We run our own fleet in the warehouse, do our own repairs and pay for them, and I want a new carrier robot for the racks. It should drive under a rack, lift it and carry it along the code labels already on our floor, parking within 10 mm of a label. The racks have flat undersides 330 mm above the floor and 1,200 mm clear between the legs both ways. The robot must be able to turn under a lifted rack while the rack keeps its heading, with the feet at least 15 mm off the floor. Payload is 600 kg, sometimes loaded 100 mm off centre, with its weight 500 mm above the rack's underside. Top speed is 1.5 m/s laden. We have 3 degree ramps and 5 mm sills. From full speed on the level it has to stop within 2 m of a person stepping out, and our insurer will want ISO 3691-4.

Each robot also needs a stand that we can bolt on to feed the assembly cells. It should hold at least 60 of our work trays (194 x 122 x 4 mm, up to 0.5 kg full), with 5 mm between them for the picking fork. Robot and stand together should stay under 250 kg.

It should work six hours on a charge and refill in about an hour on our 48 V, 30 A docks, whose two contacts are 178 mm above the floor and 90 mm apart. A worn drive wheel should be a half-hour job without stripping the body. We need 300 a year, and I'd like the build cost under 15,000 euros each. How and where things are made is up to you.

# The design

**1. Loads from the brief**

Under the 250 kg limit, I budget 248 kg for robot and stand. My sum by groups is higher: frame 68, wheel drives 23, rockers and casters 17, lift 28, lifted frame with its bearing and drive 34, plate with its pads 28, battery 12, electrics and covers 21, stand 31, which makes 262 kg. I size for 277, with 15 in hand, so 877 kg laden.

- Ramp: 877 x 9.81 x sin 3° = 450 N. Accelerating at 0.5 m/s² adds 439 N, and rolling at 2% adds 172 N.
- Lift: (600 + 31 + 28 + 34 + 15) x 9.81 = 7 kN.

**2. Turning between the rack's legs**

Two driven wheels sit on the middle of the body, with a caster near each corner. The body is 900 x 650 mm, or 924 x 674 over the safety edges, and sweeps a 1,080 mm circle. With the same body and the axle 300 mm off the middle, the circle would be about 1,620 mm and hit the legs. Steered wheels would also turn on the spot, but they need steering drives that the operator must maintain.

**3. Grip on an uneven floor**

Six wheels on a rigid frame would let a driven wheel hang over a dip. Sprung drives fail differently: springs set for the 3,780 N that the driven pair carries laden would lift the empty robot, which weighs 2,570 N with its stand.

So each side has a 15.9 mm steel rocker, with the drive at one end and the front caster at the other. Its pivot is 125 mm from the axle and 202 mm from the caster's contact, so the wheel takes 202/327 = 62% of the rocker's load, whatever the load is. It swings 2.7°, or 5.9 mm at the wheel, onto polyurethane buffers.

The rear casters are fixed to the frame, so one may leave the floor. The other can then carry about 390 kg, hence 450 kg casters.

**4. Wheel drives**

- Each wheel has a 750 W servo with a brake and a 16:1 reducer: 2.39 x 16 x 0.95 = 36 N m rated, 108 peak.
- Steady climbing needs 622 N / 2 x 0.09 m = 28 N m. Accelerating uphill needs 48.
- 1.5 m/s on a 180 mm wheel is 159 rpm, so about 2,550 at the motor.
- The reducer's own output bearings carry the wheel.

**5. Lifting 7 kN in 190 mm of height**

Between the floor plate and the lowered frame there are 190 mm. Four ball screws would fit and carry 1.8 kN each, but they add four wearing nuts and a belt, and their brake holds the full load all the way.

Instead, two cross shafts with 30 mm cranks push the frame up through four 110 mm links. A tie rod couples the shafts. Raised, the cranks stand 20° short of dead centre, where the load's lever is 13 mm instead of 31 at its longest, so the brake holds little.

- Drive: the same 750 W servo size, 40:1 and then 3:1 gears. 2.39 x 120 x 0.9 / 0.031 m gives 8.3 kN; I rate it at 8.2, against 7. Friction may take the need to 7.9, so the margin is thin.
- Bearings: 6205. The worst one sees up to 4.1 kN from its overhung link (3.3 x 235 / 191) and about 3.2 from the gear, so 7.3 at rated torque against a static rating of 7.8. That margin is thin too. At the drivers' present limit of 12 kN it would be about 10, since the links then push harder too, so that limit must come down to about 8.5.
- Guides: leaning links push sideways with 7 x tan 15.8° = 2 kN. Four 25 mm posts take 500 N each, 139 mm above their sockets: 45 MPa. Plain graphite-plugged bronze bushings bear this.
- Hard stops lie just beyond both ends of the 50 mm stroke.

**6. Holding the rack's heading**

A bought slewing ring with 160 outside teeth carries the plate. A 400 W servo with a 20:1 right-angle reducer and 8:1 teeth gives 1.27 x 160 x 0.9 = 183 N m. A 1.2 m square, 600 kg rack has about 144 kg m². Reaching 45°/s in one second needs 113 N m.

The plate is 19 mm aluminium with pockets. In steel it would weigh about 46 kg more. No cable enters it, so it turns without end.

The rack rests on four 15.9 mm pads, screwed to the plate beside the riser. On the bare plate its front feet would have 2 mm or less at the foot of a ramp. The pads reach 300 mm fore and aft; in a spring-brake stop of 1.3 m/s², a load 100 mm off centre pushes 100 + 500 x 1.3 / 9.81 = 166 mm from the middle. A stiff rack may stand on two of them, with 2.9 kN each, which bends the plate to about 20 MPa.

**7. Stopping for people**

A safety scanner looks ahead. On its signal the motors brake at 0.9 m/s²: 1.5² / (2 x 0.9) = 1.25 m, plus about 0.3 m of response. That takes 790 N, a friction of about 0.2 at the driven wheels, and somewhat more with the load aft. Safety edges and faults drop the spring brakes at once. Astern only an edge guards the robot, so it backs at 0.03 m/s, onto its dock.

**8. Power and leads**

The battery is 48 V, 24 Ah. Charged to 95% it gives 1,094 Wh, or 182 W on average over six hours. Looms run along the inner walls. Leads from the lifted frame's sensors roll in a loop and cross the front shaft on a small roof. The turning drive's leads bow into a grip in the wall.

**9. The tray stand**

A riser, a stand and a table carry two magazines. Each has two columns of 17 grooves at 10 mm pitch: 68 trays, 6 mm apart.

Riser and stand are welded aluminium; in steel they would weigh 16.5 kg more. Full trays, table and magazines press on them with about 530 N, which is under 1 MPa in the corners of the stand's walls.

**10. Making 300 a year**

The cost aim rules out castings and their patterns. Flat stock is cut, and machining is kept mostly to the faces that locate something.

- Frame, rockers, lifted frame: S355 plate, laser-cut (link lugs plasma-cut, post sockets and pivot bosses turned), located by pegs, tabs and spigots, and welded. Lift seats, pivot bores and ring seat are machined afterwards, since welding moves them.
- Cranks and levers: C45, plasma-cut, bored and broached. Shafts and wheel hubs: C45, turned. Guide posts and pivot pins: hardened shafting, cut to length.
- Gears: lift wheel 42CrMo4, pinions 16MnCr5, hobbed and hardened.
- Links, adapter, brackets: S235, laser-cut, some bent.
- Bearing blocks and gearmotor bracket: 6061 aluminium, milled. Top plate and its pads: the same alloy, routed.
- Covers, deck, panels, shroud: DC01 sheet, powder-coated.
- Tread: TPU moulded on the hub. Lenses in PC, stop cups and sensor mount in ABS: moulded.
- Riser and stand: 5052 aluminium sheet and plate, laser-cut and welded, with an acetal board on the riser. Table and magazines: 6061.
- Bought: servos, reducers, slewing ring, casters, bearings, battery, drivers, controller, sensors, switches.

**11. Assembly and service**

1. Weld, machine and coat the frame.
2. Slide in the rockers, pin them, and add drives, wheels and casters.
3. Fit the lift's gearmotor. Lower the coupled lift shafts onto their dowels, then add the lift pinion and the posts.
4. Fit electrics, battery and looms.
5. Press the dowels into the slewing ring on the bench, so that the balls never carry the force. Build up the lifted frame, lower it, pin the links, and tighten the bushings last, on their posts.
6. Add deck, end covers and side panels, then plate, pads and stand.

For a drive wheel, jack the robot up, then take off the cap and six M8 screws. The wheel comes out through the 200 mm arch with the panel in place. The battery needs more: side panels, rear cover, then two clamps.

**12. Check against the brief**

- 600 kg payload: lift force not shown, since 8.2 kN against up to 7.9 rests on an estimated friction. It has to be measured, and the lift's reducer needs a higher ratio, and its shafts larger bearings, if it comes out worse.
- Under 330 mm: met, 316 with the stand off. Feet 15 mm clear: met on a level floor, 36. Turning within 1,200 mm: met, 1,080.
- Rack keeps its heading: torque met, 183 N m against 113; control to be tested.
- 1.5 m/s and 3° ramps: torque met, 28 N m against 36. With the axle at the foot of a ramp, the floor has risen 31.4 mm under the rack's front feet, 600 mm ahead, and the tilting frame lifts them only 13.6. With the pads on the plate, 35.9 + 13.6 - 31.4 = 18 mm remain at the legs' inner faces, and less at their outer edges; to be tested with the racks' own feet.
- 5 mm sills: the rockers allow 5.9 mm. Starting with the casters against a sill needs a friction of about 0.36, or 0.7 with the load 100 mm aft, and clearly more once the rocker pivots move forward. Either the caster wheels must grow, or the buyer must agree that the robot never stops against a sill; to be tested with the pivots moved.
- Stop within 2 m: 1.55 m; response to be tested.
- Load 100 mm off centre: missed forward, to be tested aft and sideways. Loaded forward, the rear casters may lift even in a normal stop: with the stand off, the estimated limit is about 0.9 m/s², and the pads' height costs some 2% of it, which leaves no margin. In a spring-brake stop they lift until the rockers meet their buffers. The rocker pivots must move forward until the rear casters stay down in both stops; how far has to be worked out, since it costs the driven wheels grip and loads the rear casters more. The model below lacks this change, the thinner floor plate and the bellows named further on, and all three hold up its release.
- Six hours: not shown. The 24 V side draws up to 115 W of the 182, and rolling laden at full speed takes 258 W before losses. The buyer has to say how much of the time is driving; above about a quarter, or less once losses count, the battery must grow, which adds weight and charging time.
- Parking within 10 mm, one-hour charge, half-hour wheel change: to be tested.
- Dock contacts: met, 178 mm high and 90 apart.
- 60 trays, 5 mm apart: met, 68 and 6.
- 250 kg: missed, about 262, even with riser and stand in aluminium. The floor plate must get thinner for the other 12 kg; its stiffness has to be worked out again.
- ISO 3691-4: to be tested. Raised, the shroud leaves a 39 mm gap above the deck, so hands must stay away as the plate sinks. A bellows from the deck to a ring turning under the plate must close it at every height; whether it folds flat enough has to be tried.
- 15,000 euros and 300 a year: not costed, and the hours per robot aren't worked out; both must be done before release. Cut-and-welded plate and one 750 W servo size for wheels and lift serve it.
- Still open: with the battery empty, the spring brakes lock the wheels. A hand release or a socket for outside power must be added; the model has neither.
- Other trade-off: taking the stand off means ten screws.

design.py (build123d, millimetres) builds the pieces and their assembly, and ends with product, the parts list, where each made piece names the folder of its shop programs. Its other words: bodies: what moves as one, the first standing still; joins: how the copies of a body hold; joints: a tree, each at 0 in the pose drawn; stops: copies that meet at the end of a range; loops: pins that close a linkage; couples: gears, screws, belts and cables; rolls: how it runs on the floor; cables: drawn only; order: each copy with the way it comes from, and how far; show: about six seconds of the product at work; along: threaded on before the wire is fixed; carries: the load of its use; yearly: how many are made in a year; spec: the ratings, loads, sizes and flows of such a product; drives: what moves each axis; tools: tool points with their payload; unit: two parts of one bought reducer or screw. Part 1 of 5:

FILE: design.py
"""Floor-code lifting robot, 600 kg class, with its plate raised and a magazine stand on it. The front is -y, its left +x."""

from functools import cache
from math import acos, atan2, cos, degrees, hypot, pi, radians, sin, sqrt, tan

from build123d import *


SIDES = (1, -1)  # left, right
GA16, GA14, GA12, GA11, GA10 = 1.52, 1.9, 2.66, 3.04, 3.42  # stock sheet
IN3_16, IN1_4, IN3_8, IN1_2, IN5_8, IN3_4 = 4.76, 6.35, 9.53, 12.7, 15.88, 19.05  # stock plate
CLEAR = {3: 3.4, 4: 4.5, 5: 5.5, 6: 6.6, 8: 9, 10: 11}  # clearance holes
PITCH = {3: 0.5, 4: 0.7, 5: 0.8, 6: 1, 8: 1.25, 10: 1.5}
SINK = 2.24  # countersink, in screw diameters
CLINCH = {3: (4.2, 6.3, 1.5), 4: (5.4, 7.9, 2), 6: (8.7, 11, 4)}  # self-clinching nuts: hole, body, height
DRAFT = 1
DOWEL_GRIP, DOWEL_PLAY, DOWEL_OUT, DOWEL_ROOM = 0.03, 0.03, 7, 9  # ISO 2338 pins: tight in one piece, they stand 7 out into a hole 9 deep
DOWEL_LEAD, DOWEL_SLOT_PLAY, DOWEL_SLOT_RUN = 0.8, 0.06, 2  # of two pins under one piece, the second stands in a slot that points to the first

# Body
LENGTH, WIDTH, HEIGHT, CORNER = 900, 650, 300, 70
CLEARANCE, DECK, STROKE = 25, 221, 50
FLOOR = CLEARANCE + IN1_2
SEAM_Y, SEAM_X, SEAM = 340, 301, 1  # where the deck meets the end covers and the side panels
DECK_HOLE = 552
FLOOR_INSET = 2.5  # the end covers reach down over the floor plate behind the safety edges

# Drive wheels
AXLE, TREAD_D, TREAD_W, TRACK = 90, 180, 50, 590
HUB_D, CAP_D, CAP_T, ARCH_R = 135, 110, 12, 100
HUB_X = (TRACK - TREAD_W) / 2
HUB_ROOM_D, HUB_ROOM, HUB_PILOT, HUB_PCD = 148, 28, 28, 48
RIM_D, RIM_W = 166, 45  # under the tread and behind its skirt, so that the polyurethane is thin enough to mould
HUB_GROOVES, HUB_GROOVE_W, HUB_GROOVE_D = (10, 32), 4, 163  # key the tread to the rim
CAP_PCD = 73
CAP_TAPER, CAP_LAND = 5, 1  # a cap's rim is tapered, so that it cannot wedge in the hub
CAP_ROOM_D, CAP_ROOM, MAGNET_PCD, MAGNET_D, MAGNET_H = 63, 9, 87, 12, 3
DRIVE_RATIO, DRIVE_PILOT, DRIVE_FLANGE, DRIVE_PCD, DRIVE_BACK = 16, 106, 136, 122, 26
DRIVE_FLANGE_T, DRIVE_NOSE = 8, 100
SHIELD_DROP = 40  # below the axle; the wheel shield swings clear of the floor plate

# Servo motors: flange, corner circle, stator, brake, encoder, shaft
SERVO_750, SERVO_400 = (80, 104, 95, 35, 20, 19), (60, 78, 65, 25, 15, 14)

# Casters: the wheels trail behind their swivels
CASTER_D, CASTER_H, TRAIL = 75, 100, 20
CASTER_W, CASTER_GAP = 28, 10  # twin wheels
CASTER_X, CASTER_FRONT, CASTER_REAR = 240, -327 - TRAIL, 315 - TRAIL
CASTER_PLATE_W, CASTER_PLATE_L, CASTER_PLATE_T, CASTER_HOLE = 100, 85, 5, 140
CASTER_BOLTS = [(x, y) for x in (-40, 40) for y in (-30, 30)]

# Welded frame
INNER_X, INNER_FRONT, INNER_REAR, INNER_TOP = 157, -178, 400, 200
DIMPLE_H, DIMPLE_D = 3.5, 10.5
OUTER_X = WIDTH / 2 - GA16 - DIMPLE_H - IN1_4
RAIL_Y, RAIL_W = SEAM_Y, 44
OUTER_END = RAIL_Y + RAIL_W / 2
BAY_X, BAY_W = (OUTER_X + INNER_X + IN1_4) / 2, OUTER_X - INNER_X - IN1_4
CROSS_YS, CROSS_H = (-55, 55, 256.5), 62
RAIL_Z = DECK - GA12 - IN1_4
RAIL_SCREW_XS, RAIL_SCREW_DY = (-270, -90, 90, 270), 11
LUG_X, LUG_Y, LUG_W = 289, 160, 24
LOOM_HOLE, LOOM_HOLE_AT, GRIP_HOLE_AT = 32, (234, 66), (240, 129)
TURN_LEADS = ((236, 9), (246, 4))  # where the turntable's motor and encoder leads cross the lift's bay, and their diameters
PEG_H, PEGS = 10, {IN1_4: (6.2, 9), IN3_8: (8.6, 13)}  # a plate's pegs by its thickness: their width, and the floor's drilled hole
INNER_PEGS, OUTER_PEGS, CROSS_PEGS = (-150, 380), (-260, 200), (-120, 120)
TAB_PLAY, WALL_TAB, BRIDGE_TAB, RAIL_TAB, LUG_TAB = 0.2, 6, 40, 20, 12  # tabs into the walls: length and widths
SEAT_Z, SEAT_MARGIN, SEAT_R = FLOOR - 0.5, 5, 8  # the seats of the lift are faced after welding

# Rocker suspension. The pivots stand nearer the axle than the front casters, so the driven wheels carry 45% of the weight: 1180 N empty, 3780 N laden.
PIVOT_Y, PIVOT_D, ROCK = -125, 20, 2.7
ROCKER_X, ROCKER_WINDOW_Y = 254 - IN5_8, -212
CHEEK_X, CHEEK_PEGS = 220, (-32, 0)
CHEEK_FRONT, CHEEK_REAR, CHEEK_TOP, CHEEK_HEEL = -44, 23, 32, 12  # from the pivot; the heel is cut back for the guide post's socket and its weld
GUSSET_Y = PIVOT_Y - 31
PIVOT_X = (CHEEK_X + IN3_8 + OUTER_X) / 2
BOSS_D, BOSS_SEAT, BOSS_L, BOSS_BORE, BOSS_BUSH_L, BOSS_BUSH_FLANGE = 42, 36, 78, 23, 20, 1.5
SHIM_T = 1.2  # picked at assembly, to take up what the welding leaves
PIN_L, PIN_SLOT_AT, PIN_SLOT_W, PIN_SLOT_DEPTH = 106, 3.4, 3.2, 4
KEEPER_SCREWS, KEEPER_ACCESS = [(-14, 20), (14, 20)], 14  # a straight driver reaches them through the inner wall
BUFFER_D, BUFFER_H, BUFFER_YS = 25, 15, (-262, 100)
BUFFER_X = ROCKER_X + IN5_8 / 2
PAD_TAB = 30

# Turntable, from the plate down, as raised
PLATE_L, PLATE_W, PLATE_R, PLATE_STEP, PLATE_STEP_H = 860, 610, 60, 1.5, 3
TOP = HEIGHT + STROKE
PLATE_Z = TOP - IN3_4
PLATE_EYE, PLATE_PCD, POCKET_DEPTH = 80, 330, 9
POCKETS = [(x, y, 165, 100) for x in (-182, 0, 182) for y in (-355, 355)]  # between the ribs
RACK_PADS, RACK_PAD_W, RACK_PAD_L, RACK_PAD_HOLES = [(x, y) for x in (-245, 245) for y in (-250, 250)], 90, 100, [(0, -30), (0, 30)]  # beside the riser, clear of the pockets
SHROUD_D, SHROUD_H, SHROUD_FLANGE_D, SHROUD_FLANGE_BORE, SHROUD_PCD = 540, 69, 585, 496, 514
ADAPTER_Z, ADAPTER_D, ADAPTER_BORE = PLATE_Z - IN3_8, 400, 300
MODULE, RING_TEETH, PINION_TEETH, GEAR_W, BACKLASH = 2.5, 160, 20, 25, 0.2
RING_H, RING_STEP, RING_BORE, RING_RACE, RING_INNER_PCD, RING_OUTER_PCD = 35, 5, 286, 340, 312, 368
RING_Z = ADAPTER_Z - RING_H
RING_SEAT_D, RING_SEAT_DEPTH, RING_PILOT_PLAY = 280, 1.5, 0.08  # the recess that centres the inner ring
RING_DOWEL, RING_DOWEL_L, RING_DOWEL_DEPTH = 8, 28, 14  # tight in the toothed ring; adapter and plate each have a hole and a slot for them
CARRIAGE_TOP = RING_Z + RING_SEAT_DEPTH
CARRIAGE_Z, CARRIAGE_W, CARRIAGE_L = CARRIAGE_TOP - IN3_8, 488, 356
TURN_Y = MODULE * (RING_TEETH + PINION_TEETH) / 2
TURN_RATIO, TURN_PILOT, TURN_PCD, TURN_SHAFT, TURN_DROP, TURN_MOTOR_X = 20, 50, 70, 16, 92, 38
HOME_Y = -128
FENCE_HALF, FENCE_FRONT, FENCE_H = 32, -19, 36  # about the turn pinion

# Crank lift
SHAFT_Y, SHAFT_Z = 130, 120
THROW, LINK_L, LEVER_L, CRANK_UP = 30, 110, 55, 20  # raised, the cranks stand 20 degrees short of dead centre
CRANK_OVER, LIFT_UNDER = 3, 1  # the hard stops stand 3 degrees above the stroke and 1 mm below it
REACH_UP, REACH_OVER = (THROW * cos(radians(a)) + sqrt(LINK_L**2 - (THROW * sin(radians(a))) ** 2) for a in (CRANK_UP, CRANK_UP - CRANK_OVER))
CRANK_DOWN, CRANK_LOW = (degrees(acos((h**2 + THROW**2 - LINK_L**2) / (2 * THROW * h))) for h in (REACH_UP - STROKE, REACH_UP - STROKE - LIFT_UNDER))
LEVER_UP = (CRANK_UP - CRANK_DOWN) / 2
KEY_ANGLE = CRANK_UP + 180
LUG_DROP = CARRIAGE_Z - SHAFT_Z - REACH_UP
LEVER_X, GEAR_X, BLOCK_X, CRANK_X = -38, 45, 88, 114  # the shaft's shoulders
ARM_T, ARM_EYE, LINK_LUG_TAB = IN3_4, 26, 20  # cranks, levers and lugs
SHAFT_END = CRANK_X + ARM_T
SHAFT_D, HUB_SEAT, BEARING_SEAT, CRANK_SEAT = 36, 30, 25, 24
KEY_W, KEY_H, KEY_SUNK, CRANK_KEY, LEVER_KEY, GEAR_KEY = 8, 7, 4, 22, 28, 36  # DIN 6885
KEYWAY = {8: 3.3, 6: 2.8, 5: 2.3}  # depth in the hub, DIN 6885
CENTRE_HOLES = {20: (6, 16), 16: (5, 12.5)}  # thread and depth in the end of a reducer's shaft, DIN 332-2
CRANK_HUB, LEVER_HUB, GEAR_HUB_L = 48, 52, 15
BEARING_D, BEARING_W, BEARING_GRIP, BEARING_SHOULDER = 52, 15, 0.02, 46  # 6205; the left one locates its shaft, in an N7 seat
BEARING_SLIDE, BEARING_FLOAT = 0.02, 0.6  # the right one slides in an H7 seat, and stands so far off its shoulder
BLOCK_HALF, BLOCK_FOOT, BLOCK_FOOT_H, BLOCK_BOLT, BLOCK_DOWEL = 33, 54, 18, 45, 6
JOURNAL_D, JOURNAL_L, JOURNAL_THREAD, EYE_D, EYE_FLANGE = 12, 12, 16, 14, 1  # ISO 7379 screws in ISO 3547 bushes
JOURNAL_SUNK = 8  # of each shoulder stand in a bored seat, which takes the shear and the bending
LINK_X = SHAFT_END + EYE_FLANGE + 0.7
TIE_X = LEVER_X - ARM_T - EYE_FLANGE - 0.7
WHEEL_TEETH, LIFT_RATIO, LIFT_Z = 60, 40, 92
LIFT_Y = -SHAFT_Y - sqrt((MODULE * (WHEEL_TEETH + PINION_TEETH) / 2) ** 2 - (SHAFT_Z - LIFT_Z) ** 2)
LIFT_X, LIFT_BODY, LIFT_PILOT, LIFT_PCD, LIFT_SHAFT, LIFT_FEET = 39, 100, 80, 100, 20, 60
LIFT_FOOT, LIFT_PIN = LIFT_FEET + 10, 38
TEETH_X = GEAR_X + GEAR_HUB_L
GUARD_X, GUARD_H, GUARD_FRONT, GUARD_REAR, GUARD_SCREWS = 97, 87, -34, 39, [(16, -20), (16, 20)]  # about the lift pinion
STOP_FACE, STOP_HEEL, STOP_TAB, STOP_TAB_Y = (31, 43), -115, 30, -150  # the upper stop: how far along the front lever's flank it bears
POST_X, POST_Y, POST_D, POST_L = 212, 86, 25, 238
SOCKET_D, SOCKET_H, SOCKET_BORE, SOCKET_SPIGOT, SOCKET_RELIEF, SOCKET_RELIEF_D = 42, 40, POST_D + 0.03, 32, 6, 26
GUIDE_BOLTS, GUIDE_FLANGE, GUIDE_FLANGE_T, GUIDE_D = 36, 50, 8, 40  # LMK25
SWITCH_X, SWITCH_R, SWITCH_LEAD, SWITCH_FOOT = -25, 43, 28, [(0, -35), (0, 35)]  # a sensor trips 28 degrees ahead of the lever's middle
SWITCH_THREAD, SWITCH_L, SWITCH_SET = 50, 55, 3  # it can be set so far up or down in its slot

# Side panels
PANEL_END, PANEL_Z, BEND_R = 338, FLOOR + 1, 2
PANEL_SCREWS = [(s * y, z) for s in SIDES for y, z in ((325, 196), (325, 61), (130, 61))]
VENT_D, VENT_PITCH, VENT_SLANT, VENT_AT, VENT_ROWS = 5, 10, 24, (230, 128), (10, 11, 12, 13, 12, 11, 10)
RATING_AT, RATING_W, RATING_H, RATING_T, RATING_INSET = (146.5, 182), 111, 63, 0.91, 5

# End covers, seen from outside: x across, y inward from the face, z above the floor
COVER_DEPTH, COVER_TOP = LENGTH / 2 - SEAM_Y - SEAM / 2, DECK - GA12
LIGHT_Z, LIGHT_H, LIGHT_X, LIGHT_DEPTH, LIGHT_SCREW_X = 73, 17, 238, 76, 231
RADIO_X, RADIO_Z, RADIO_W, RADIO_H, RADIO_T, RADIO_INSET = 185, 124, 60, 132, 2, 6
OVAL_Z, OVAL_W, OVAL_H = 194, 70, 30
CONTROLS_Z, CONTROLS_W, CONTROLS_H, CONTROLS_RIM = 85, 242, 58, 10
CONTROL_XS, BUTTON_HOLE = (-102, -55, 55, 102), 22.3
CONTROL_SCREWS = [(x, z) for x in (-123, 123) for z in (-35, 35)]
STOP_REAR_Z, CUP_W, CUP_H, CUP_LIP, CUP_DEPTH, CUP_FLOOR = 94, 50, 38, 3, 18.5, 2.5
STOP_DEPTH = 20  # of a stop button behind its cup's floor
PORT_XS, PORT_Z, PORT_W, PORT_H = (79, 102, 125), 159, 13, 15
PORT_SCREWS = [(x, z) for x in (46, 141) for z in (143, 173)]
HATCH_AT, HATCH_W, HATCH_H, HATCH_SCREW = (93, 197.5), 81, 41, 17
SONAR_Z, SONAR_D, SONAR_ANGLE = 178, 24, 45
SONAR_THREAD, SONAR_NUT = 18, 24
CHARGE_Z, CHARGE_W, CHARGE_H, CHARGE_EAR, CHARGE_EAR_T = 178, 180, 68, 16, 10
CHARGE_BOSS_W, CHARGE_BOSS_H, SURROUND_T = 168, 40, 1  # what passes through the cover
CONTACT_X, CONTACT_W, CONTACT_H, CONTACT_SCREW = 45, 70, 24, 22
SLEEVE_D, SLEEVE_FLANGE_D, SLEEVE_FLANGE, SLEEVE_PLAY, SPRING_WASHER_T = 10, 14, 2, 0.1, 1.2
EYELET_T, EYELET_L, EYELET_BARREL = 1.2, 22, 7.5  # ring lugs of the charging leads
CHARGE_SCREWS = [(s * (CHARGE_W + CHARGE_EAR) / 2, z) for s in SIDES for z in (-22, 22)]
FOOT_Y, FOOT_ZS, FOOT_W, FOOT_TIP, FOOT_LAP = 329, (88, 168), 24, 9, 20  # the covers' feet lie on the outer walls, behind the side panels
ISOLATOR_X, ISOLATOR_Y, ISOLATOR_KNOB, ISOLATOR_SCREWS = 193, 398, 30, [(34, -13), (34, 13)]  # its knob lies flush in the rear cover
EDGE_H, EDGE_T = 19, 12
EDGE_LEAD_X, EDGE_LEAD_Z, EDGE_OUTLET_D, EDGE_OUTLET_L = 200, 41, 5.5, 4
LABEL_Z, LABEL_H, LABEL_ARC = 122, 88, (12, 84)
SCANNER_Y, SCANNER_GAP, SCANNER_SCREW_X = -392, 98, 43
SHELF_Z = OVAL_Z - OVAL_H / 2
HANGER_Y, HANGER_SCREW_X = -335, 30
DEPTH_W, DEPTH_T, DEPTH_SCREW_X = 90, 22, 22.5
NECK_W, NECK_H, NECK_T = 60, 18, 2  # the boss on a depth camera's back
MOUNT_Y, MOUNT_L, MOUNT_H = 343, 58, 34
MOUNT_SCREWS, MOUNT_HOLE, MOUNT_HOLE_Y = [(s * 34, 28) for s in SIDES], 16, 30

# Electrics
BATTERY_W, BATTERY_L, BATTERY_H, BATTERY_Y = 308, 140, 165, 260
CLAMP_X, CLAMP_W, CLAMP_SCREW = 105, 44, (11, 19)
PAD_W, PAD_L, PAD_T, PAD_GAP = 20, 20, 4, INNER_X - BATTERY_W / 2  # foam round the battery, squeezed by a quarter
LOOM_CLAMP_YS, LOOM_CLAMP_Z, FRAME_CLAMP_AT = (-115, 75, 200, 330), 175, (0, -8)
SADDLES, SADDLE_W, SADDLE_H, SADDLE_SCREW = [(-60, 234), (60, 234)], 26, 10, 21  # on the floor, over the leads that cross it
ROOF_AT, ROOF_Z, ROOF_W, ROOF_L, ROOF_SCREWS = (5, -98), 148, 66, 82, [(-17, 21), (17, 21)]
DRIVER_AT, DRIVER_SCREWS = (208, 168), [(x, y) for x in (-24, 24) for y in (-46, 46)]
BRIDGE_SCREW_X, BRIDGE_SCREW_YS = 50, (-29, 14)
PRECHARGE_AT, PRECHARGE_SCREW = (288, 178), 46
CONVERTER_AT, CONVERTER_SCREWS = (162, -238), [(x, y) for x in (-21, 21) for y in (-50, 50)]
EYE_Z, EYE_HALF, EYE_FEET, EYE_SCREW = 110, 42, [(x, y) for x in (-58, 58) for y in (-25, 25)], 32
TRAY_Y, TRAY_W, TRAY_L, TRAY_T, TRAY_WALL = -368, 339, 120, IN3_16, 72
TRAY_EAR_X, TRAY_EAR = 90, 17
TRAY_SCREWS = [(s * x, y) for x, y in ((140, -52), (TRAY_EAR_X, (TRAY_L + TRAY_EAR) / 2)) for s in SIDES]
CONTROLLER_AT, CONTROLLER_SCREWS = (-82, 16), [(x, y) for x in (-69, 69) for y in (-30, 30)]
RELAY_AT, RELAY_W, RELAY_SCREW = (132, 8), 45, 46
BOARD_AT, BOARD_W, BOARD_L, BOARD_T, STANDOFF = (51, 16), 104, 84, 1.6, 10
BOARD_HOLES = [(x, y) for x in (-47, 47) for y in (-37, 37)]
PLUG_PITCH, PLUG_ROW = 12, 30
BOARD_PLUGS = {name: ((k - (len(row) - 1) / 2) * PLUG_PITCH, e * PLUG_ROW) for e, row in (
    (-1, ("link", "front right light", "key", "front left light", "start")),
    (1, ("home", "speaker", "rear right light", "right sonar", "supply", "rear left light", "left sonar"))) for k, name in enumerate(row)}

# Tooling on the plate
RISER_W, RISER_L, RISER_H, BOARD_DECK_T = 370, 790, 240, 8
RISER_WINDOW, RISER_NOTCH, RISER_TAB_XS, RISER_TAB = (294, 140), (176, 8), (-112, 0, 112), 80
RISER_FLOOR_L, RISER_BOLTS, DRUM_D = 420, [(x, y) for x in (-150, 150) for y in (-180, 180)], 210
RISER_HOLES, BOARD_SCREWS = [(0, -148), (0, 148)], [(0, -215), (0, 215)]
STAND_W, STAND_L, STAND_H, STAND_WINDOW = 312, 210, 254, (238, 176)
STAND_BOLTS = [(x, y) for x in (-169, 169) for y in (-60, 60)]
TABLE_W, TABLE_L, TABLE_BOLTS = 660, 340, [(x, y) for x in (-135, 135) for y in (-85, 85)]
TABLE_ENDS, TABLE_SLOT_X, TABLE_SLOT = [(x, y) for x in (-290, 290) for y in (-105, 105)], 21, (20, 10)
STAND_Z = TOP + RISER_H
TABLE_Z = STAND_Z + STAND_H + 2 * IN1_4
MAGAZINE_X, MAGAZINE_W, MAGAZINE_L, MAGAZINE_FOOT = 115, 225, 300, 17
MAGAZINE_FEET = [(x, y) for x in (-95, 95) for y in (-134, 134)]
MAGAZINE_Z = TABLE_Z + IN1_2 + MAGAZINE_FOOT
COMB_X, COMB_Y, COMB_L, COMB_H, COMB_SCREW = 92, 68, 100, 180, (13, 30)
GROOVES, GROOVE_PITCH, GROOVE_W, GROOVE_DEPTH = 17, 10, 4.76, 6
GROOVE_LEAD, GROOVE_FLARE = 3, 30  # the mouths guide a tray in
COMB_HOLE, COMB_HOLE_DEPTH = 5, 8
STOP_ROD_X, STOP_ROD_YS, STOP_ROD_D = -32, (-138, 0, 138), 12
LOCATOR_W, LOCATOR_H, LOCATOR_SCREW = 48, 30, 16


# Sketches and features that several pieces share


def polar(r, angle):
    return r * cos(radians(angle)), r * sin(radians(angle))


def ring_of(pcd, count, start=0):
    return [polar(pcd / 2, start + 360 * k / count) for k in range(count)]


def square_of(side):
    return [(x * side / 2, y * side / 2) for x in SIDES for y in SIDES]


def shifted(points, dx, dy):
    return [(x + dx, y + dy) for x, y in points]


def outline(*corners):
    """A face through corners (x, y) or (x, y, radius)."""
    if sum(a[0] * b[1] - a[1] * b[0] for a, b in zip(corners, corners[1:] + corners[:1])) < 0:
        corners = corners[::-1]
    runs = []
    for k, corner in enumerate(corners):
        here, before, after = (Vector(c[0], c[1]) for c in (corner, corners[k - 1], corners[(k + 1) % len(corners)]))
        if len(corner) == 2:
            runs.append([here])
            continue
        a, b = (before - here).normalized(), (after - here).normalized()
        half, r = acos(a.dot(b)) / 2, corner[2]
        runs.append([here + a * (r / tan(half)), here + (a + b).normalized() * (r / sin(half) - r), here + b * (r / tan(half))])
    edges = []
    for run, following in zip(runs, runs[1:] + runs[:1]):
        if len(run) == 3:
            edges.append(Edge.make_three_point_arc(*run))
        if (run[-1] - following[0]).length > 1e-6:
            edges.append(Edge.make_line(run[-1], following[0]))
    return Face(Wire(edges))


def mirrored(*half):
    """A face from the corners of its +x half."""
    return outline(*half, *[(-c[0], *c[1:]) for c in half[::-1]])


def folded(t, r, *path):
    """The section of a sheet that lies to the left of a path of right angles; r is the inside radius of its bends."""
    ways = [Vector(b[0] - a[0], b[1] - a[1]).normalized() for a, b in zip(path, path[1:])]
    near, far = [], []
    for k, point in enumerate(path):
        legs = ways[max(k - 1, 0) : k + 1]
        across = (point[0] - t * sum(w.Y for w in legs), point[1] + t * sum(w.X for w in legs))
        radii = ((r + t,), (r,)) if len(legs) == 2 else ((), ())
        radii = radii[::-1] if legs[0].cross(legs[-1]).Z < 0 else radii
        near.append((*point, *radii[0]))
        far.append((*across, *radii[1]))
    return outline(*near, *far[::-1])


def tabs(places, width, z, deep):
    """Tabs of a plate that hang from its edge at the height z."""
    with Locations(*[(u, z) for u in places]):
        Rectangle(width, deep, align=(Align.CENTER, Align.MAX))


def pegs(places, t, z):
    tabs(places, PEGS[t][0], z, PEG_H)


def slots(points, w, h):
    """Slots that take tabs of this size."""
    with Locations(*points):
        Rectangle(w + TAB_PLAY, h + TAB_PLAY, mode=Mode.SUBTRACT)


def turned(*corners):
    """The half section (r, z) of a round piece."""
    return Plane.XZ * outline(*corners)


def arm(hub_r, eye_r, length):
    """Two circles on the x axis and the tangents between them."""
    angle = degrees(acos((hub_r - eye_r) / length))
    (hx, hy), (ex, ey) = polar(hub_r, angle), polar(eye_r, angle)
    return Face(Wire([
        Edge.make_three_point_arc((hx, hy), (-hub_r, 0), (hx, -hy)),
        Edge.make_line((hx, -hy), (length + ex, -ey)),
        Edge.make_three_point_arc((length + ex, -ey), (length + eye_r, 0), (length + ex, ey)),
        Edge.make_line((length + ex, ey), (hx, hy)),
    ]))


def toothed(teeth):
    """An involute spur gear of 20 degrees, with a tooth on +x."""
    pitch_r = MODULE * teeth / 2
    base, tip, root = pitch_r * cos(radians(20)), pitch_r + MODULE, pitch_r - 1.25 * MODULE
    involute = lambda r: degrees(tan(acos(base / r)) - acos(base / r))
    half = lambda r: 90 / teeth - degrees(BACKLASH / 2 / pitch_r) + involute(pitch_r) - involute(max(r, base))
    start = max(base, root)
    radii = [start, (start + tip) / 2, tip]
    edges = []
    for k in range(teeth):
        a = 360 * k / teeth
        up, down = [polar(r, a - half(r)) for r in radii], [polar(r, a + half(r)) for r in radii[::-1]]
        feet = polar(root, a - half(root)), polar(root, a + half(root)), polar(root, a + 360 / teeth - half(root))
        edges += [Edge.make_three_point_arc(*up), Edge.make_line(up[-1], down[0]), Edge.make_three_point_arc(*down), Edge.make_line(*feet[1:])]
        if base > root:
            edges += [Edge.make_line(feet[0], up[0]), Edge.make_line(down[-1], feet[1])]
    return Face(Wire(edges))


def level(z, down=False):
    """The plane at height z; holes go in against its normal."""
    return Plane((0, 0, z), x_dir=(1, 0, 0), z_dir=(0, 0, -1 if down else 1))


def drill(plane, points, d, depth=None):
    with Locations(*[plane * Pos(*p) for p in points]):
        if depth:
            Cylinder(d / 2, depth, align=(Align.CENTER, Align.CENTER, Align.MAX), mode=Mode.SUBTRACT)
        else:
            Hole(d / 2)


def countersink(z, points, size, down=False):
    with Locations(*[Location((x, y, z), (180 * down, 0, 0)) for x, y in points]):
        CounterSinkHole(CLEAR[size] / 2, SINK * size / 2, counter_sink_angle=90)


def dowel_hole(plane, points, d, depth):
    """Reamed holes with a lead-in."""
    with Locations(*[plane * Pos(*p) for p in points]):
        CounterSinkHole(d / 2, d / 2 + DOWEL_LEAD, depth, 90)


def dowel_seats(part, plane, pins, d, depth):
    """A hole for the first of two pins on the plane's x axis and a slot along it for the second, both with a lead-in."""
    r, place = (d + DOWEL_SLOT_PLAY) / 2, plane * Pos(*pins[1])
    dowel_hole(plane, pins[:1], d + DOWEL_PLAY, depth)
    extrude(place * Pos(-DOWEL_SLOT_RUN / 2, 0) * arm(r, r, DOWEL_SLOT_RUN), amount=depth, dir=-plane.z_dir, mode=Mode.SUBTRACT)
    chamfer([e for e in part.edges() if (e.center() - place.position).length < d and abs(plane.to_local_coords(e.center()).Z) < 1e-6], DOWEL_LEAD)


def circles(points, d):
    with Locations(*points):
        Circle(d / 2, mode=Mode.SUBTRACT)


def windows(points, w, h, r):
    with Locations(*points):
        RectangleRounded(w, h, r, mode=Mode.SUBTRACT)


def block(x0, x1, y0, y1, z0, z1, mode=Mode.ADD):
    with Locations((x0, y0, z0)):
        Box(x1 - x0, y1 - y0, z1 - z0, align=Align.MIN, mode=mode)


def barrel(d, z0, z1, mode=Mode.ADD):
    with Locations((0, 0, z0)):
        Cylinder(d / 2, z1 - z0, align=(Align.CENTER, Align.CENTER, Align.MIN), mode=mode)


def keyway(bore, width, length):
    block(0, bore / 2 + KEYWAY[width], -width / 2, width / 2, 0, length, Mode.SUBTRACT)


def hexagon(flats, z):
    return Pos(0, 0, z) * outline(*ring_of(flats / cos(pi / 6), 6))


# Frame

BLOCKS = [(s * (BLOCK_X + IN3_4 / 2), e * SHAFT_Y) for e in (-1, 1) for s in SIDES]
BLOCK_SCREWS = [(x, y + k * BLOCK_BOLT) for x, y in BLOCKS for k in SIDES]
POSTS = [(s * POST_X, e * POST_Y) for s in SIDES for e in (-1, 1)]
CASTERS = [(s * CASTER_X, y) for y in (CASTER_FRONT, CASTER_REAR) for s in SIDES]
BUFFERS = [(s * BUFFER_X, y) for s in SIDES for y in BUFFER_YS]
LIFT_SCREWS = [(LIFT_X + IN3_4 / 2, LIFT_Y + s * LIFT_FEET) for s in SIDES]
LIFT_DOWELS = BLOCKS + [(LIFT_X + IN3_4 / 2, LIFT_Y + s * LIFT_PIN) for s in SIDES]
LIFT_SEATS = [(x, y, IN3_4 + 2 * SEAT_MARGIN, 2 * (half + SEAT_MARGIN)) for x, y, half in [(*p, BLOCK_FOOT) for p in BLOCKS] + [(LIFT_X + IN3_4 / 2, LIFT_Y, LIFT_FOOT)]]
WALL_PEGS = ([(s * (x + IN1_4 / 2), y) for s in SIDES for x, ys in ((INNER_X, INNER_PEGS), (OUTER_X, OUTER_PEGS)) for y in ys]
             + [(x, y) for y in CROSS_YS for x in CROSS_PEGS] + [(s * (INNER_X + IN1_4 + CHEEK_X) / 2, GUSSET_Y) for s in SIDES])
PIVOT_PEGS = [(s * (CHEEK_X + IN3_8 / 2), PIVOT_Y + y) for s in SIDES for y in CHEEK_PEGS]
CLAMP_SCREWS = [(s * CLAMP_X + k * CLAMP_SCREW[0], BATTERY_Y + BATTERY_L + CLAMP_SCREW[1]) for s in SIDES for k in SIDES]
UNIT_FEET = ([p for s in SIDES for p in shifted(DRIVER_SCREWS, s * DRIVER_AT[0], DRIVER_AT[1])] + [(PRECHARGE_AT[0], PRECHARGE_AT[1] + s * PRECHARGE_SCREW) for s in SIDES]
             + shifted(CONVERTER_SCREWS, *CONVERTER_AT) + shifted(ISOLATOR_SCREWS, ISOLATOR_X, ISOLATOR_Y))
SADDLE_FEET = shifted(SADDLES, 0, -SADDLE_SCREW)
HOOD_FEET = shifted(ROOF_SCREWS, *ROOF_AT) + shifted(GUARD_SCREWS, GUARD_X, LIFT_Y)
BRACKET_FEET = EYE_FEET + shifted(SWITCH_FOOT, 0, SHAFT_Y) + shifted(TRAY_SCREWS, 0, TRAY_Y)
DECK_SCREWS = [(x, e * (RAIL_Y - RAIL_SCREW_DY)) for e in (-1, 1) for x in RAIL_SCREW_XS] + [(s * LUG_X, e * LUG_Y) for s in SIDES for e in (-1, 1)]
FOOT_SCREWS = [(e * FOOT_Y, z) for e in (-1, 1) for z in FOOT_ZS]


def make_floor_plate(faced=True):
    with BuildPart() as part:
        with BuildSketch():
            RectangleRounded(WIDTH - 2 * FLOOR_INSET, LENGTH - 2 * FLOOR_INSET, CORNER - FLOOR_INSET)
            Rectangle(WIDTH, 2 * SEAM_Y - SEAM)
            for s in SIDES:
                add(outline(*[(s * x, k * y, *r) for k in SIDES for x, y, *r in [(330, 82), (262, 82, 5), (262, 60, 5), (222, 60, 5)][::k]]), mode=Mode.SUBTRACT)
            circles(CASTERS, CASTER_HOLE)
            circles([(0, 0)], 70)  # the floor camera looks through here
            windows([(0, BATTERY_Y + BATTERY_L / 2)], 260, 100, 20)  # closed by the battery
            windows([(0, TRAY_Y - 4)], 260, 80, 20)  # closed by the tray
            circles(POSTS, SOCKET_SPIGOT + TAB_PLAY)
            slots([(LEVER_X - ARM_T / 2, STOP_TAB_Y)], IN5_8, STOP_TAB)
        extrude(amount=IN1_2)
        drill(level(IN1_2), WALL_PEGS, PEGS[IN1_4][1])
        drill(level(IN1_2), PIVOT_PEGS, PEGS[IN3_8][1])
        drill(level(IN1_2), BUFFERS + CLAMP_SCREWS, 6)
        drill(level(IN1_2), BRACKET_FEET + UNIT_FEET + SADDLE_FEET + HOOD_FEET, 5)
        if faced:
            with BuildSketch(level(IN1_2)):
                for x, y, w, l in LIFT_SEATS:
                    with Locations((x, y)):
                        RectangleRounded(w, l, SEAT_R)
            extrude(amount=SEAT_Z - FLOOR, mode=Mode.SUBTRACT)
            drill(level(IN1_2), LIFT_SCREWS, 10)
            drill(level(IN1_2), BLOCK_SCREWS, 8)
            dowel_hole(level(SEAT_Z - CLEARANCE), LIFT_DOWELS, BLOCK_DOWEL - DOWEL_GRIP, IN1_2)
    return part.part


def make_inner_wall():  # its horn is the lift's lower stop
    horn = CARRIAGE_Z - STROKE - LIFT_UNDER
    with BuildPart() as part:
        with BuildSketch():
            add(outline((INNER_FRONT, FLOOR), (-50, FLOOR), (-50, 168, 15), (50, 168, 15), (50, FLOOR), (INNER_REAR, FLOOR), (INNER_REAR, INNER_TOP, 10),
                        (75, INNER_TOP, 10), (45, horn, 5), (-45, horn, 5), (-75, INNER_TOP, 10), (-140, INNER_TOP, 10), (INNER_FRONT, 140, 10)))
            pegs(INNER_PEGS, IN1_4, FLOOR)
            circles([LOOM_HOLE_AT, GRIP_HOLE_AT], LOOM_HOLE)
            circles(shifted(KEEPER_SCREWS, PIVOT_Y, AXLE), KEEPER_ACCESS)
            windows([(SHAFT_Y, 100)], 100, 76, 15)
            slots([(CASTER_REAR, CASTER_H + IN3_8 / 2)], BRIDGE_TAB, IN3_8)
        extrude(amount=IN1_4)
    return part.part


def make_outer_wall():
    with BuildPart() as part:
        with BuildSketch():
            add(mirrored((OUTER_END, FLOOR), (OUTER_END, RAIL_Z), (OUTER_END - RAIL_TAB - TAB_PLAY / 2, RAIL_Z), (OUTER_END - RAIL_TAB - TAB_PLAY / 2, COVER_TOP), (PANEL_END - 2, COVER_TOP), (PANEL_END - 4, DECK - GA16)))
            pegs(OUTER_PEGS, IN1_4, FLOOR)
            circles([(0, AXLE)], 2 * ARCH_R + 2)
            for corners in (((165, 76), (232, 76), (232, 122), (300, 122), (300, 184), (165, 184)), ((-165, 76), (-300, 76), (-300, 184), (-165, 184))):
                add(outline(*[(y, z, 8) for y, z in corners]), mode=Mode.SUBTRACT)
            slots([(CASTER_REAR, CASTER_H + IN3_8 / 2)], BRIDGE_TAB, IN3_8)
            with Locations(*[(e * LUG_Y, RAIL_Z) for e in SIDES]):
                Rectangle(LUG_TAB + TAB_PLAY, DECK - RAIL_Z, align=(Align.CENTER, Align.MIN), mode=Mode.SUBTRACT)
        extrude(amount=IN1_4)
        drill(level(IN1_4), [(PIVOT_Y, AXLE)], PIVOT_D + 0.03)
        drill(level(IN1_4), PANEL_SCREWS, 5)
        drill(level(IN1_4), FOOT_SCREWS, 4)
    return part.part


def make_cross_member():
    with BuildPart() as part:
        with BuildSketch():
            add(mirrored((INNER_X - TAB_PLAY / 2, 0), (INNER_X - TAB_PLAY / 2, CROSS_H), (INNER_X - 25, CROSS_H, 10), (INNER_X - 55, CROSS_H - 12, 10)))
            pegs(CROSS_PEGS, IN1_4, 0)
        extrude(amount=IN1_4)
    return part.part


def make_gusset():  # leads a pivot's load and a side blow on its wheel from the cheek to the inner wall
    with BuildPart() as part:
        with BuildSketch():
            Rectangle(CHEEK_X - INNER_X - IN1_4 - TAB_PLAY, CROSS_H, align=(Align.CENTER, Align.MIN))
            pegs([0], IN1_4, 0)
        extrude(amount=IN1_4)
    return part.part


def make_pivot_cheek():  # origin on the pivot
    with BuildPart() as part:
        with BuildSketch():
            add(outline((CHEEK_FRONT, FLOOR - AXLE), (CHEEK_HEEL, FLOOR - AXLE), (CHEEK_HEEL, -24, 10), (CHEEK_REAR, -4, 10), (CHEEK_REAR, CHEEK_TOP, 8), (CHEEK_FRONT, CHEEK_TOP, 16)))
            pegs(CHEEK_PEGS, IN3_8, FLOOR - AXLE)
        extrude(amount=IN3_8)
        drill(level(IN3_8), [(0, 0)], PIVOT_D + 0.03)
        drill(level(IN3_8), KEEPER_SCREWS, 5)
    return part.part


def socket_section(bore, relief):
    """A cup with a spigot through the floor; z = 0 is the floor's top and the post's seat."""
    hole, mouth = CLEAR[10] / 2, SOCKET_BORE / 2 + 0.8
    return [(hole, -IN1_2), (SOCKET_SPIGOT / 2 - 1, -IN1_2), (SOCKET_SPIGOT / 2, 1 - IN1_2), (SOCKET_SPIGOT / 2, 0), (SOCKET_D / 2, 0), (SOCKET_D / 2, SOCKET_H - 1), (SOCKET_D / 2 - 1, SOCKET_H),
            (mouth, SOCKET_H), (bore / 2, SOCKET_H - mouth + bore / 2), *[(bore / 2, SOCKET_RELIEF), (SOCKET_RELIEF_D / 2, SOCKET_RELIEF)] * relief, ((SOCKET_RELIEF_D if relief else bore) / 2, 0), (hole, 0)]


def make_post_socket():  # takes a guide post's bending; the reamer runs out in its relief
    with BuildPart() as part:
        revolve(turned(*socket_section(SOCKET_BORE, True)), Axis.Z)
        with Locations(Location((0, 0, -IN1_2), (180, 0, 0))):
            CounterSinkHole(CLEAR[10] / 2, SINK * 10 / 2, IN1_2, 90)
    return part.part


def make_lift_stop():  # the front lever lands on it before the tie rod can reach the shaft
    normal = 90 - LEVER_UP + CRANK_OVER + degrees(acos((LEVER_HUB - ARM_EYE) / 2 / LEVER_L))
    (y, z), (dy, dz) = polar(LEVER_HUB / 2, normal), polar(1, normal - 90)
    near, far = [(y - SHAFT_Y + u * dy, z + SHAFT_Z + u * dz) for u in STOP_FACE]
    with BuildPart() as part:
        with BuildSketch():
            add(outline((far[0], FLOOR), (STOP_HEEL, FLOOR), (STOP_HEEL, FLOOR + 12, 10), (near[0] + 15, near[1] - 22), near, far))
            tabs([STOP_TAB_Y], STOP_TAB, FLOOR, PEG_H)
        extrude(amount=IN5_8)
    return part.part


def make_caster_bridge():
    with BuildPart() as part:
        with BuildSketch():
            with Locations((BAY_X - CASTER_X, 0)):
                Rectangle(BAY_W, 104)
                Rectangle(BAY_W + 2 * WALL_TAB, BRIDGE_TAB)
        extrude(amount=IN3_8)
        drill(level(IN3_8), CASTER_BOLTS, 8)
        drill(level(IN3_8), [(s * BRIDGE_SCREW_X, y) for s in SIDES for y in BRIDGE_SCREW_YS], 4)
    return part.part


def make_deck_rail():  # +y points to the end of the robot
    with BuildPart() as part:
        with BuildSketch():
            add(mirrored((OUTER_X, -RAIL_W / 2), (OUTER_X, RAIL_W / 2 - RAIL_TAB), (OUTER_X + WALL_TAB, RAIL_W / 2 - RAIL_TAB), (OUTER_X + WALL_TAB, RAIL_W / 2), (62, RAIL_W / 2, 4), (52, 11, 4)))
        extrude(amount=IN1_4)
        drill(level(IN1_4), [(x, -RAIL_SCREW_DY) for x in RAIL_SCREW_XS], 3)
        countersink(IN1_4, [(s * HANGER_SCREW_X, -HANGER_Y - RAIL_Y) for s in SIDES], 4)
    return part.part


def make_deck_lug():
    with BuildPart() as part:
        with BuildSketch():
            add(outline((OUTER_X - LUG_X, -LUG_W / 2), (OUTER_X - LUG_X, LUG_W / 2), (-9, LUG_W / 2, 8), (-9, -LUG_W / 2, 8)))
            Rectangle(OUTER_X - LUG_X + WALL_TAB, LUG_TAB, align=(Align.MIN, Align.CENTER))
        extrude(amount=IN1_4)
        drill(level(IN1_4), [(0, 0)], 3)
    return part.part


# Suspension and wheels

DRIVE_BOLTS, HUB_BOLTS, CAP_BOLTS, MAGNETS = ring_of(DRIVE_PCD, 6), ring_of(HUB_PCD, 6), ring_of(CAP_PCD, 3, -90), ring_of(MAGNET_PCD, 3, 90)


def stop_face(y, ys):
    """Corners of the rocker's edge that lands flat on the buffer at y, at the end of its swing."""
    tilt = radians(ROCK if y < PIVOT_Y else -ROCK)
    return [(u, (FLOOR + BUFFER_H - AXLE - (u - PIVOT_Y) * sin(tilt)) / cos(tilt)) for u in ys]


def make_rocker():  # origin on the axle
    front, rear = stop_face(BUFFER_YS[0], (-276, -50)), stop_face(BUFFER_YS[1], (50, 113))
    pad, nose = CASTER_H + IN3_8 - AXLE, CASTER_FRONT - CASTER_PLATE_L / 2 + 6
    with BuildPart() as part:
        with BuildSketch():
            add(outline((nose, pad), (-288, pad, 12), (*front[0], 3), front[1], rear[0], (*rear[1], 3), (113, 5, 10), (45, 45), (-30, 58), (-280, 58, 60), (nose, pad + 16, 6)))
            Circle(DRIVE_FLANGE / 2)
            tabs([CASTER_FRONT], PAD_TAB, pad, IN3_8 - 1)
            circles([(PIVOT_Y, 0)], BOSS_SEAT + TAB_PLAY)
            windows([(ROCKER_WINDOW_Y, 10)], 76, 48, 15)
        extrude(amount=IN5_8)
        drill(level(IN5_8), [(0, 0)], DRIVE_PILOT)
        drill(level(IN5_8), DRIVE_BOLTS, 6)
    return part.part


BOSS_SHOULDER = ROCKER_X + IN5_8 - PIVOT_X + BOSS_L / 2


def boss_section(bore):
    mouth = BOSS_BORE / 2 + 0.8
    lead = mouth - bore / 2
    return [(bore / 2, lead), (mouth, 0), (BOSS_SEAT / 2 - 1, 0), (BOSS_SEAT / 2, 1), (BOSS_SEAT / 2, BOSS_SHOULDER), (BOSS_D / 2, BOSS_SHOULDER), (BOSS_D / 2, BOSS_L - 1), (BOSS_D / 2 - 1, BOSS_L), (mouth, BOSS_L), (bore / 2, BOSS_L - lead)]


def make_rocker_boss():  # its shoulder lies on the rocker
    with BuildPart() as part:
        revolve(turned(*boss_section(BOSS_BORE)), Axis.Z)
    return part.part


def make_caster_pad():
    with BuildPart() as part:
        with BuildSketch():
            RectangleRounded(CASTER_PLATE_W + 4, CASTER_PLATE_L + 4, 8)
            slots([(BUFFER_X - CASTER_X, 0)], IN5_8, PAD_TAB)
        extrude(amount=IN3_8)
        drill(level(IN3_8), CASTER_BOLTS, 8)
    return part.part


def rod_section(d, length, edge):
    return [(0, 0), (d / 2 - edge, 0), (d / 2, edge), (d / 2, length - edge), (d / 2 - edge, length), (0, length)]


PIVOT_PIN = rod_section(PIVOT_D, PIN_L, 1)


def make_pivot_pin():  # the keeper stands in its slot
    with BuildPart() as part:
        revolve(turned(*PIVOT_PIN), Axis.Z)
        block(PIVOT_D / 2 - PIN_SLOT_DEPTH, PIVOT_D, -PIVOT_D, PIVOT_D, PIN_SLOT_AT, PIN_SLOT_AT + PIN_SLOT_W, Mode.SUBTRACT)
    return part.part


def make_keeper():
    with BuildPart() as part:
        with BuildSketch():
            add(mirrored((23, PIVOT_D / 2 - PIN_SLOT_DEPTH + 0.2, 2), (23, 29, 6)))
            circles(KEEPER_SCREWS, CLEAR[5])
        extrude(amount=GA11)
    return part.part


def make_wheel_shield():  # closes the arch behind the wheel; it lies under the heads of the reducer's screws
    with BuildPart() as part:
        with BuildSketch():
            Circle(ARCH_R)
            with Locations((0, -SHIELD_DROP)):
                Rectangle(2 * ARCH_R, ARCH_R, align=(Align.CENTER, Align.MAX), mode=Mode.SUBTRACT)
            Circle(DRIVE_FLANGE / 2)
            circles([(0, 0)], DRIVE_NOSE + 0.6)
            circles(DRIVE_BOLTS, CLEAR[6])
        extrude(amount=GA16)
    return part.part


HUB_WEB = TREAD_W - CAP_T
HUB_RIM = [(r, z + dz) for z in HUB_GROOVES for r, dz in ((RIM_D / 2, 0), (HUB_GROOVE_D / 2, 0), (HUB_GROOVE_D / 2, HUB_GROOVE_W), (RIM_D / 2, HUB_GROOVE_W))]
HUB = [(HUB_PILOT / 2, HUB_ROOM + 0.8), (HUB_PILOT / 2 + 0.8, HUB_ROOM), (HUB_ROOM_D / 2, HUB_ROOM), (HUB_ROOM_D / 2, 1), (HUB_ROOM_D / 2 + 1, 0), (RIM_D / 2, 0),
       (RIM_D / 2, RIM_W - 1), (RIM_D / 2 - 1, RIM_W), (HUB_D / 2, RIM_W), (HUB_D / 2, TREAD_W), (CAP_D / 2 + 0.6, TREAD_W), (CAP_D / 2, TREAD_W - 0.6), (CAP_D / 2, HUB_WEB), (HUB_PILOT / 2, HUB_WEB)]
TREAD_SEAT = [HUB[5], *HUB_RIM, *HUB[6:10]]


def make_wheel_hub():
    with BuildPart() as part:
        revolve(turned(*HUB[:6], *HUB_RIM, *HUB[6:]), Axis.Z)
        drill(level(HUB_WEB), HUB_BOLTS, CLEAR[8])
        drill(level(HUB_WEB), CAP_BOLTS, 4)
    return part.part


def make_tread():  # polyurethane of 92 Shore A, moulded on the blasted and primed rim
    with BuildPart() as part:
        revolve(turned(*TREAD_SEAT, (TREAD_D / 2, TREAD_W, 4), (TREAD_D / 2, 0, 4)), Axis.Z)
    return part.part


CAP_R = CAP_D / 2 - 0.1
CAP_FOOT_R = CAP_R - (CAP_T - CAP_LAND - 1.6) * tan(radians(CAP_TAPER))

CAP = [(0, CAP_ROOM), (CAP_ROOM_D / 2, CAP_ROOM), (CAP_ROOM_D / 2, 0), (CAP_FOOT_R - 1, 0), (CAP_FOOT_R, 1), (CAP_R, CAP_T - 0.6 - CAP_LAND), (CAP_R, CAP_T - 0.6), (CAP_R - 0.6, CAP_T), (0, CAP_T)]


def make_plain_cap():  # three magnets hold it on the left hub with about 60 N, and a suction cup draws it
    with BuildPart() as part:
        revolve(turned(*CAP), Axis.Z)
        drill(level(MAGNET_H), MAGNETS, MAGNET_D + 0.1, MAGNET_H)
    return part.part


def make_screwed_cap():
    with BuildPart() as part:
        revolve(turned(*CAP), Axis.Z)
        countersink(CAP_T, CAP_BOLTS, 4)
    return part.part


# Lift; its gears, like the turntable's, run in grease

SLIP = 0.04  # off the shaft, under keyed hubs
SEATS = ((CRANK_SEAT - SLIP, SHAFT_END, 0.5), (BEARING_SEAT + 0.01, CRANK_X, (BEARING_SEAT + 0.01 - CRANK_SEAT + SLIP) / 2), (HUB_SEAT - SLIP, BLOCK_X, 0.5))  # diameter, end, lead-in
SHAFT = [(0, -SHAFT_END)]
SHAFT += [p for (d, z, lead), to in zip(SEATS, (CRANK_X, BLOCK_X, -LEVER_X)) for p in ((d / 2 - lead, -z), (d / 2, lead - z), (d / 2, -to))]
SHAFT += [(SHAFT_D / 2, LEVER_X), (SHAFT_D / 2, GEAR_X)]
SHAFT += [p for (d, z, lead), to in zip(SEATS[::-1], (GEAR_X, BLOCK_X, CRANK_X)) for p in ((d / 2, to), (d / 2, z - lead), (d / 2 - lead, z))]
SHAFT = [p for p, before in zip(SHAFT, [(-1, 0)] + SHAFT) if hypot(p[0] - before[0], p[1] - before[1]) > 1e-6] + [(0, SHAFT_END)]
CRANK_KEY_X, LEVER_KEY_X, GEAR_KEY_X = CRANK_X - KEY_W / 2 + CRANK_KEY / 2, LEVER_X - ARM_T / 2, GEAR_X + (GEAR_HUB_L + GEAR_W) / 2  # the round ends of crank and lever keys lie outside their hubs
KEYWAYS = [(s * (CRANK_KEY_X + KEY_W / 2), CRANK_SEAT, CRANK_KEY + KEY_W) for s in SIDES] + [(LEVER_KEY_X, HUB_SEAT, LEVER_KEY), (GEAR_KEY_X, HUB_SEAT, GEAR_KEY)]  # the cranks' run out at the ends
SET_SCREWS = [(s * (CRANK_X + ARM_T / 2), CRANK_SEAT) for s in SIDES] + [(LEVER_KEY_X, HUB_SEAT)]


def make_lift_shaft():
    with BuildPart() as part:
        revolve(turned(*SHAFT), Axis.Z)
        for z, seat, length in KEYWAYS:
            with BuildSketch(Plane((seat / 2 - KEY_SUNK, 0, z), x_dir=(0, 0, 1), z_dir=(1, 0, 0))):
                SlotOverall(length, KEY_W)
            extrude(amount=SHAFT_D, mode=Mode.SUBTRACT)
    return part.part


BLOCK_BASE = SEAT_Z - SHAFT_Z


def sole(base):
    """The underside of a block that stands on the floor."""
    return Plane((0, base, IN3_4 / 2), x_dir=(1, 0, 0), z_dir=(0, -1, 0))


FIXED_SEAT, FLOATING_SEAT = (BEARING_D - BEARING_GRIP, BEARING_W), (BEARING_D + BEARING_SLIDE, BEARING_W + BEARING_FLOAT)


def bearing_block(seat, deep):
    """One dowel under the bearing places it, and the bearing squares it to its shaft before the screws are tightened."""
    foot = BLOCK_BASE + BLOCK_FOOT_H
    with BuildPart() as part:
        with BuildSketch():
            add(mirrored((BLOCK_FOOT, BLOCK_BASE), (BLOCK_FOOT, foot, 2), (BLOCK_HALF, foot, 5), (BLOCK_HALF, BLOCK_HALF, BLOCK_HALF)))
        extrude(amount=IN3_4)
        revolve(turned((0, 0), (BEARING_D / 2 + 0.5, 0), (seat / 2, 0.5), (seat / 2, deep), (BEARING_SHOULDER / 2, deep), (BEARING_SHOULDER / 2, IN3_4), (0, IN3_4)), Axis.Z, mode=Mode.SUBTRACT)
        drill(Plane((0, foot, IN3_4 / 2), x_dir=(1, 0, 0), z_dir=(0, 1, 0)), [(s * BLOCK_BOLT, 0) for s in SIDES], CLEAR[8], BLOCK_FOOT_H)
        dowel_hole(sole(BLOCK_BASE), [(0, 0)], BLOCK_DOWEL + DOWEL_PLAY, DOWEL_ROOM)
    return part.part


def make_pillow_block():
    return bearing_block(*FIXED_SEAT)


def make_floating_block():  # takes up what shaft, bearings, seats and dowel holes stray by, and the floor's bending
    return bearing_block(*FLOATING_SEAT)


def journal_seat(point):
    drill(level(ARM_T), [point], 10)
    drill(level(ARM_T), [point], JOURNAL_D, JOURNAL_SUNK)


def keyed_arm(hub, bore, length, angle):
    """A crank with its keyway on +x and a set screw over the key."""
    with BuildPart() as part:
        with BuildSketch():
            add(Rot(0, 0, angle) * arm(hub / 2, ARM_EYE / 2, length))
        extrude(amount=ARM_T)
        drill(level(ARM_T), [(0, 0)], bore)
        journal_seat(polar(length, angle))
        keyway(bore, KEY_W, ARM_T)
        drill(Plane.YZ.offset(hub / 2), [(0, ARM_T / 2)], 6, hub / 2)
    return part.part


def make_crank():
    return keyed_arm(CRANK_HUB, CRANK_SEAT, THROW, 180)


def make_lever():
    return keyed_arm(LEVER_HUB, HUB_SEAT, LEVER_L, LEVER_UP - KEY_ANGLE)


def eyed_bar(length, waist):
    with BuildPart() as part:
        with BuildSketch():
            with Locations((length / 2, 0)):
                Rectangle(length, waist)
            with Locations((0, 0), (length, 0)):
                Circle(14)
        extrude(amount=IN3_8)
        drill(level(IN3_8), [(0, 0), (length, 0)], EYE_D)
    return part.part


def make_link():
    return eyed_bar(LINK_L, 22)


def make_tie_rod():
    return eyed_bar(2 * SHAFT_Y, 20)


def bored_section(bore, length, *outside):
    return [(bore / 2, 0.5), (bore / 2 + 0.5, 0), *outside, (bore / 2 + 0.5, length), (bore / 2, length - 0.5)]


WHEEL_TIP, PINION_TIP = MODULE * (WHEEL_TEETH + 2) / 2, MODULE * (PINION_TEETH + 2) / 2
LIFT_WHEEL = bored_section(HUB_SEAT, GEAR_HUB_L + GEAR_W, (LEVER_HUB / 2, 0), (LEVER_HUB / 2, GEAR_HUB_L), (WHEEL_TIP, GEAR_HUB_L), (WHEEL_TIP, GEAR_HUB_L + GEAR_W))
PINIONS = {bore: bored_section(bore, GEAR_W, (PINION_TIP, 0), (PINION_TIP, GEAR_W)) for bore in (LIFT_SHAFT, TURN_SHAFT)}
PINION_KEYS = {LIFT_SHAFT: 6, TURN_SHAFT: 5}


def make_lift_wheel():
    with BuildPart() as part:
        revolve(turned(*LIFT_WHEEL), Axis.Z)
        extrude(toothed(WHEEL_TEETH), amount=GEAR_HUB_L + GEAR_W, dir=(0, 0, 1), mode=Mode.INTERSECT)
        keyway(HUB_SEAT, KEY_W, GEAR_HUB_L + GEAR_W)
        drill(Plane.YZ.offset(LEVER_HUB / 2), [(0, GEAR_HUB_L / 2)], 6, LEVER_HUB / 2)
    return part.part


def make_pinion(bore):
    with BuildPart() as part:
        extrude(toothed(PINION_TEETH), amount=GEAR_W, dir=(0, 0, 1))
        revolve(turned(*bored_section(bore, GEAR_W, (0, 0), (0, GEAR_W))), Axis.Z, mode=Mode.SUBTRACT)
        keyway(bore, PINION_KEYS[bore], GEAR_W)
    return part.part


def make_lift_pinion():
    return make_pinion(LIFT_SHAFT)


def make_turn_pinion():
    return make_pinion(TURN_SHAFT)


def make_end_plate():  # holds a pinion on its shaft
    with BuildPart() as part:
        with BuildSketch():
            Circle(15)
            Circle(CLEAR[6] / 2, mode=Mode.SUBTRACT)
        extrude(amount=IN3_16)
    return part.part


LIFT_BOLTS, LIFT_PINS, MOTOR_BRACKET_BASE = ring_of(LIFT_PCD, 4, 45), [(s * LIFT_PIN, 0) for s in SIDES], SEAT_Z - LIFT_Z


def make_gearmotor_bracket():  # a dowel sets the mesh, and a second one in a slot squares it
    foot = MOTOR_BRACKET_BASE + BLOCK_FOOT_H
    with BuildPart() as part:
        with BuildSketch():
            add(mirrored((LIFT_FOOT, MOTOR_BRACKET_BASE), (LIFT_FOOT, foot, 2), (LIFT_FEET - 13.5, foot, 5), (LIFT_FEET - 13.5, 47, 10)))
        extrude(amount=IN3_4)
        revolve(turned((0, 0), (LIFT_PILOT / 2 + 0.5, 0), (LIFT_PILOT / 2, 0.5), (LIFT_PILOT / 2, IN3_4), (0, IN3_4)), Axis.Z, mode=Mode.SUBTRACT)
        countersink(IN3_4, LIFT_BOLTS, 6)
        drill(Plane((0, foot, IN3_4 / 2), x_dir=(1, 0, 0), z_dir=(0, 1, 0)), [(s * LIFT_FEET, 0) for s in SIDES], CLEAR[10], BLOCK_FOOT_H)
        dowel_seats(part, sole(MOTOR_BRACKET_BASE), LIFT_PINS, BLOCK_DOWEL, DOWEL_ROOM)
    return part.part


def make_gear_guard():  # shuts the lift pinion and its mesh in against the gearmotor bracket
    inner, bend = LIFT_X + IN3_4 + 1 - GUARD_X, 3
    with BuildPart() as part:
        section = Plane.XZ.offset(-GUARD_REAR) * folded(GA11, bend, (inner, GUARD_H), (0, GUARD_H), (0, 0), (26, 0))
        extrude(section, amount=GUARD_REAR - GUARD_FRONT - bend, dir=(0, -1, 0))
        extrude(Pos(0, 0, 9) * folded(GA11, bend, (0, 0), (0, GUARD_FRONT), (inner, GUARD_FRONT)), amount=GUARD_H - 15, dir=(0, 0, 1))
        block(inner, -9, 14, GUARD_REAR, GUARD_H, GUARD_H + GA11, Mode.SUBTRACT)  # the lift wheel passes here
        drill(level(GA11), GUARD_SCREWS, CLEAR[5], GA11)
    return part.part


GUIDE_POST, POST_THREAD = rod_section(POST_D, POST_L, 1), 27


def make_guide_post():
    with BuildPart() as part:
        revolve(turned(*GUIDE_POST), Axis.Z)
        drill(level(0, down=True), [(0, 0)], 10, POST_THREAD)
    return part.part


RING_BOLTS, ADAPTER_BOLTS, PLATE_BOLTS = ring_of(RING_INNER_PCD, 12, 15), ring_of(RING_OUTER_PCD, 12, 15), ring_of(PLATE_PCD, 8, 22.5)
TURN_BOLTS, SHROUD_BOLTS = ring_of(TURN_PCD, 4, 45), ring_of(SHROUD_PCD, 6)
RING_DOWELS = ring_of(RING_OUTER_PCD, 2)
GUIDE_TURNS = [degrees(atan2(y, x)) for x, y in POSTS]  # a flat of each flange faces the slewing ring, so that a driver reaches all four screws
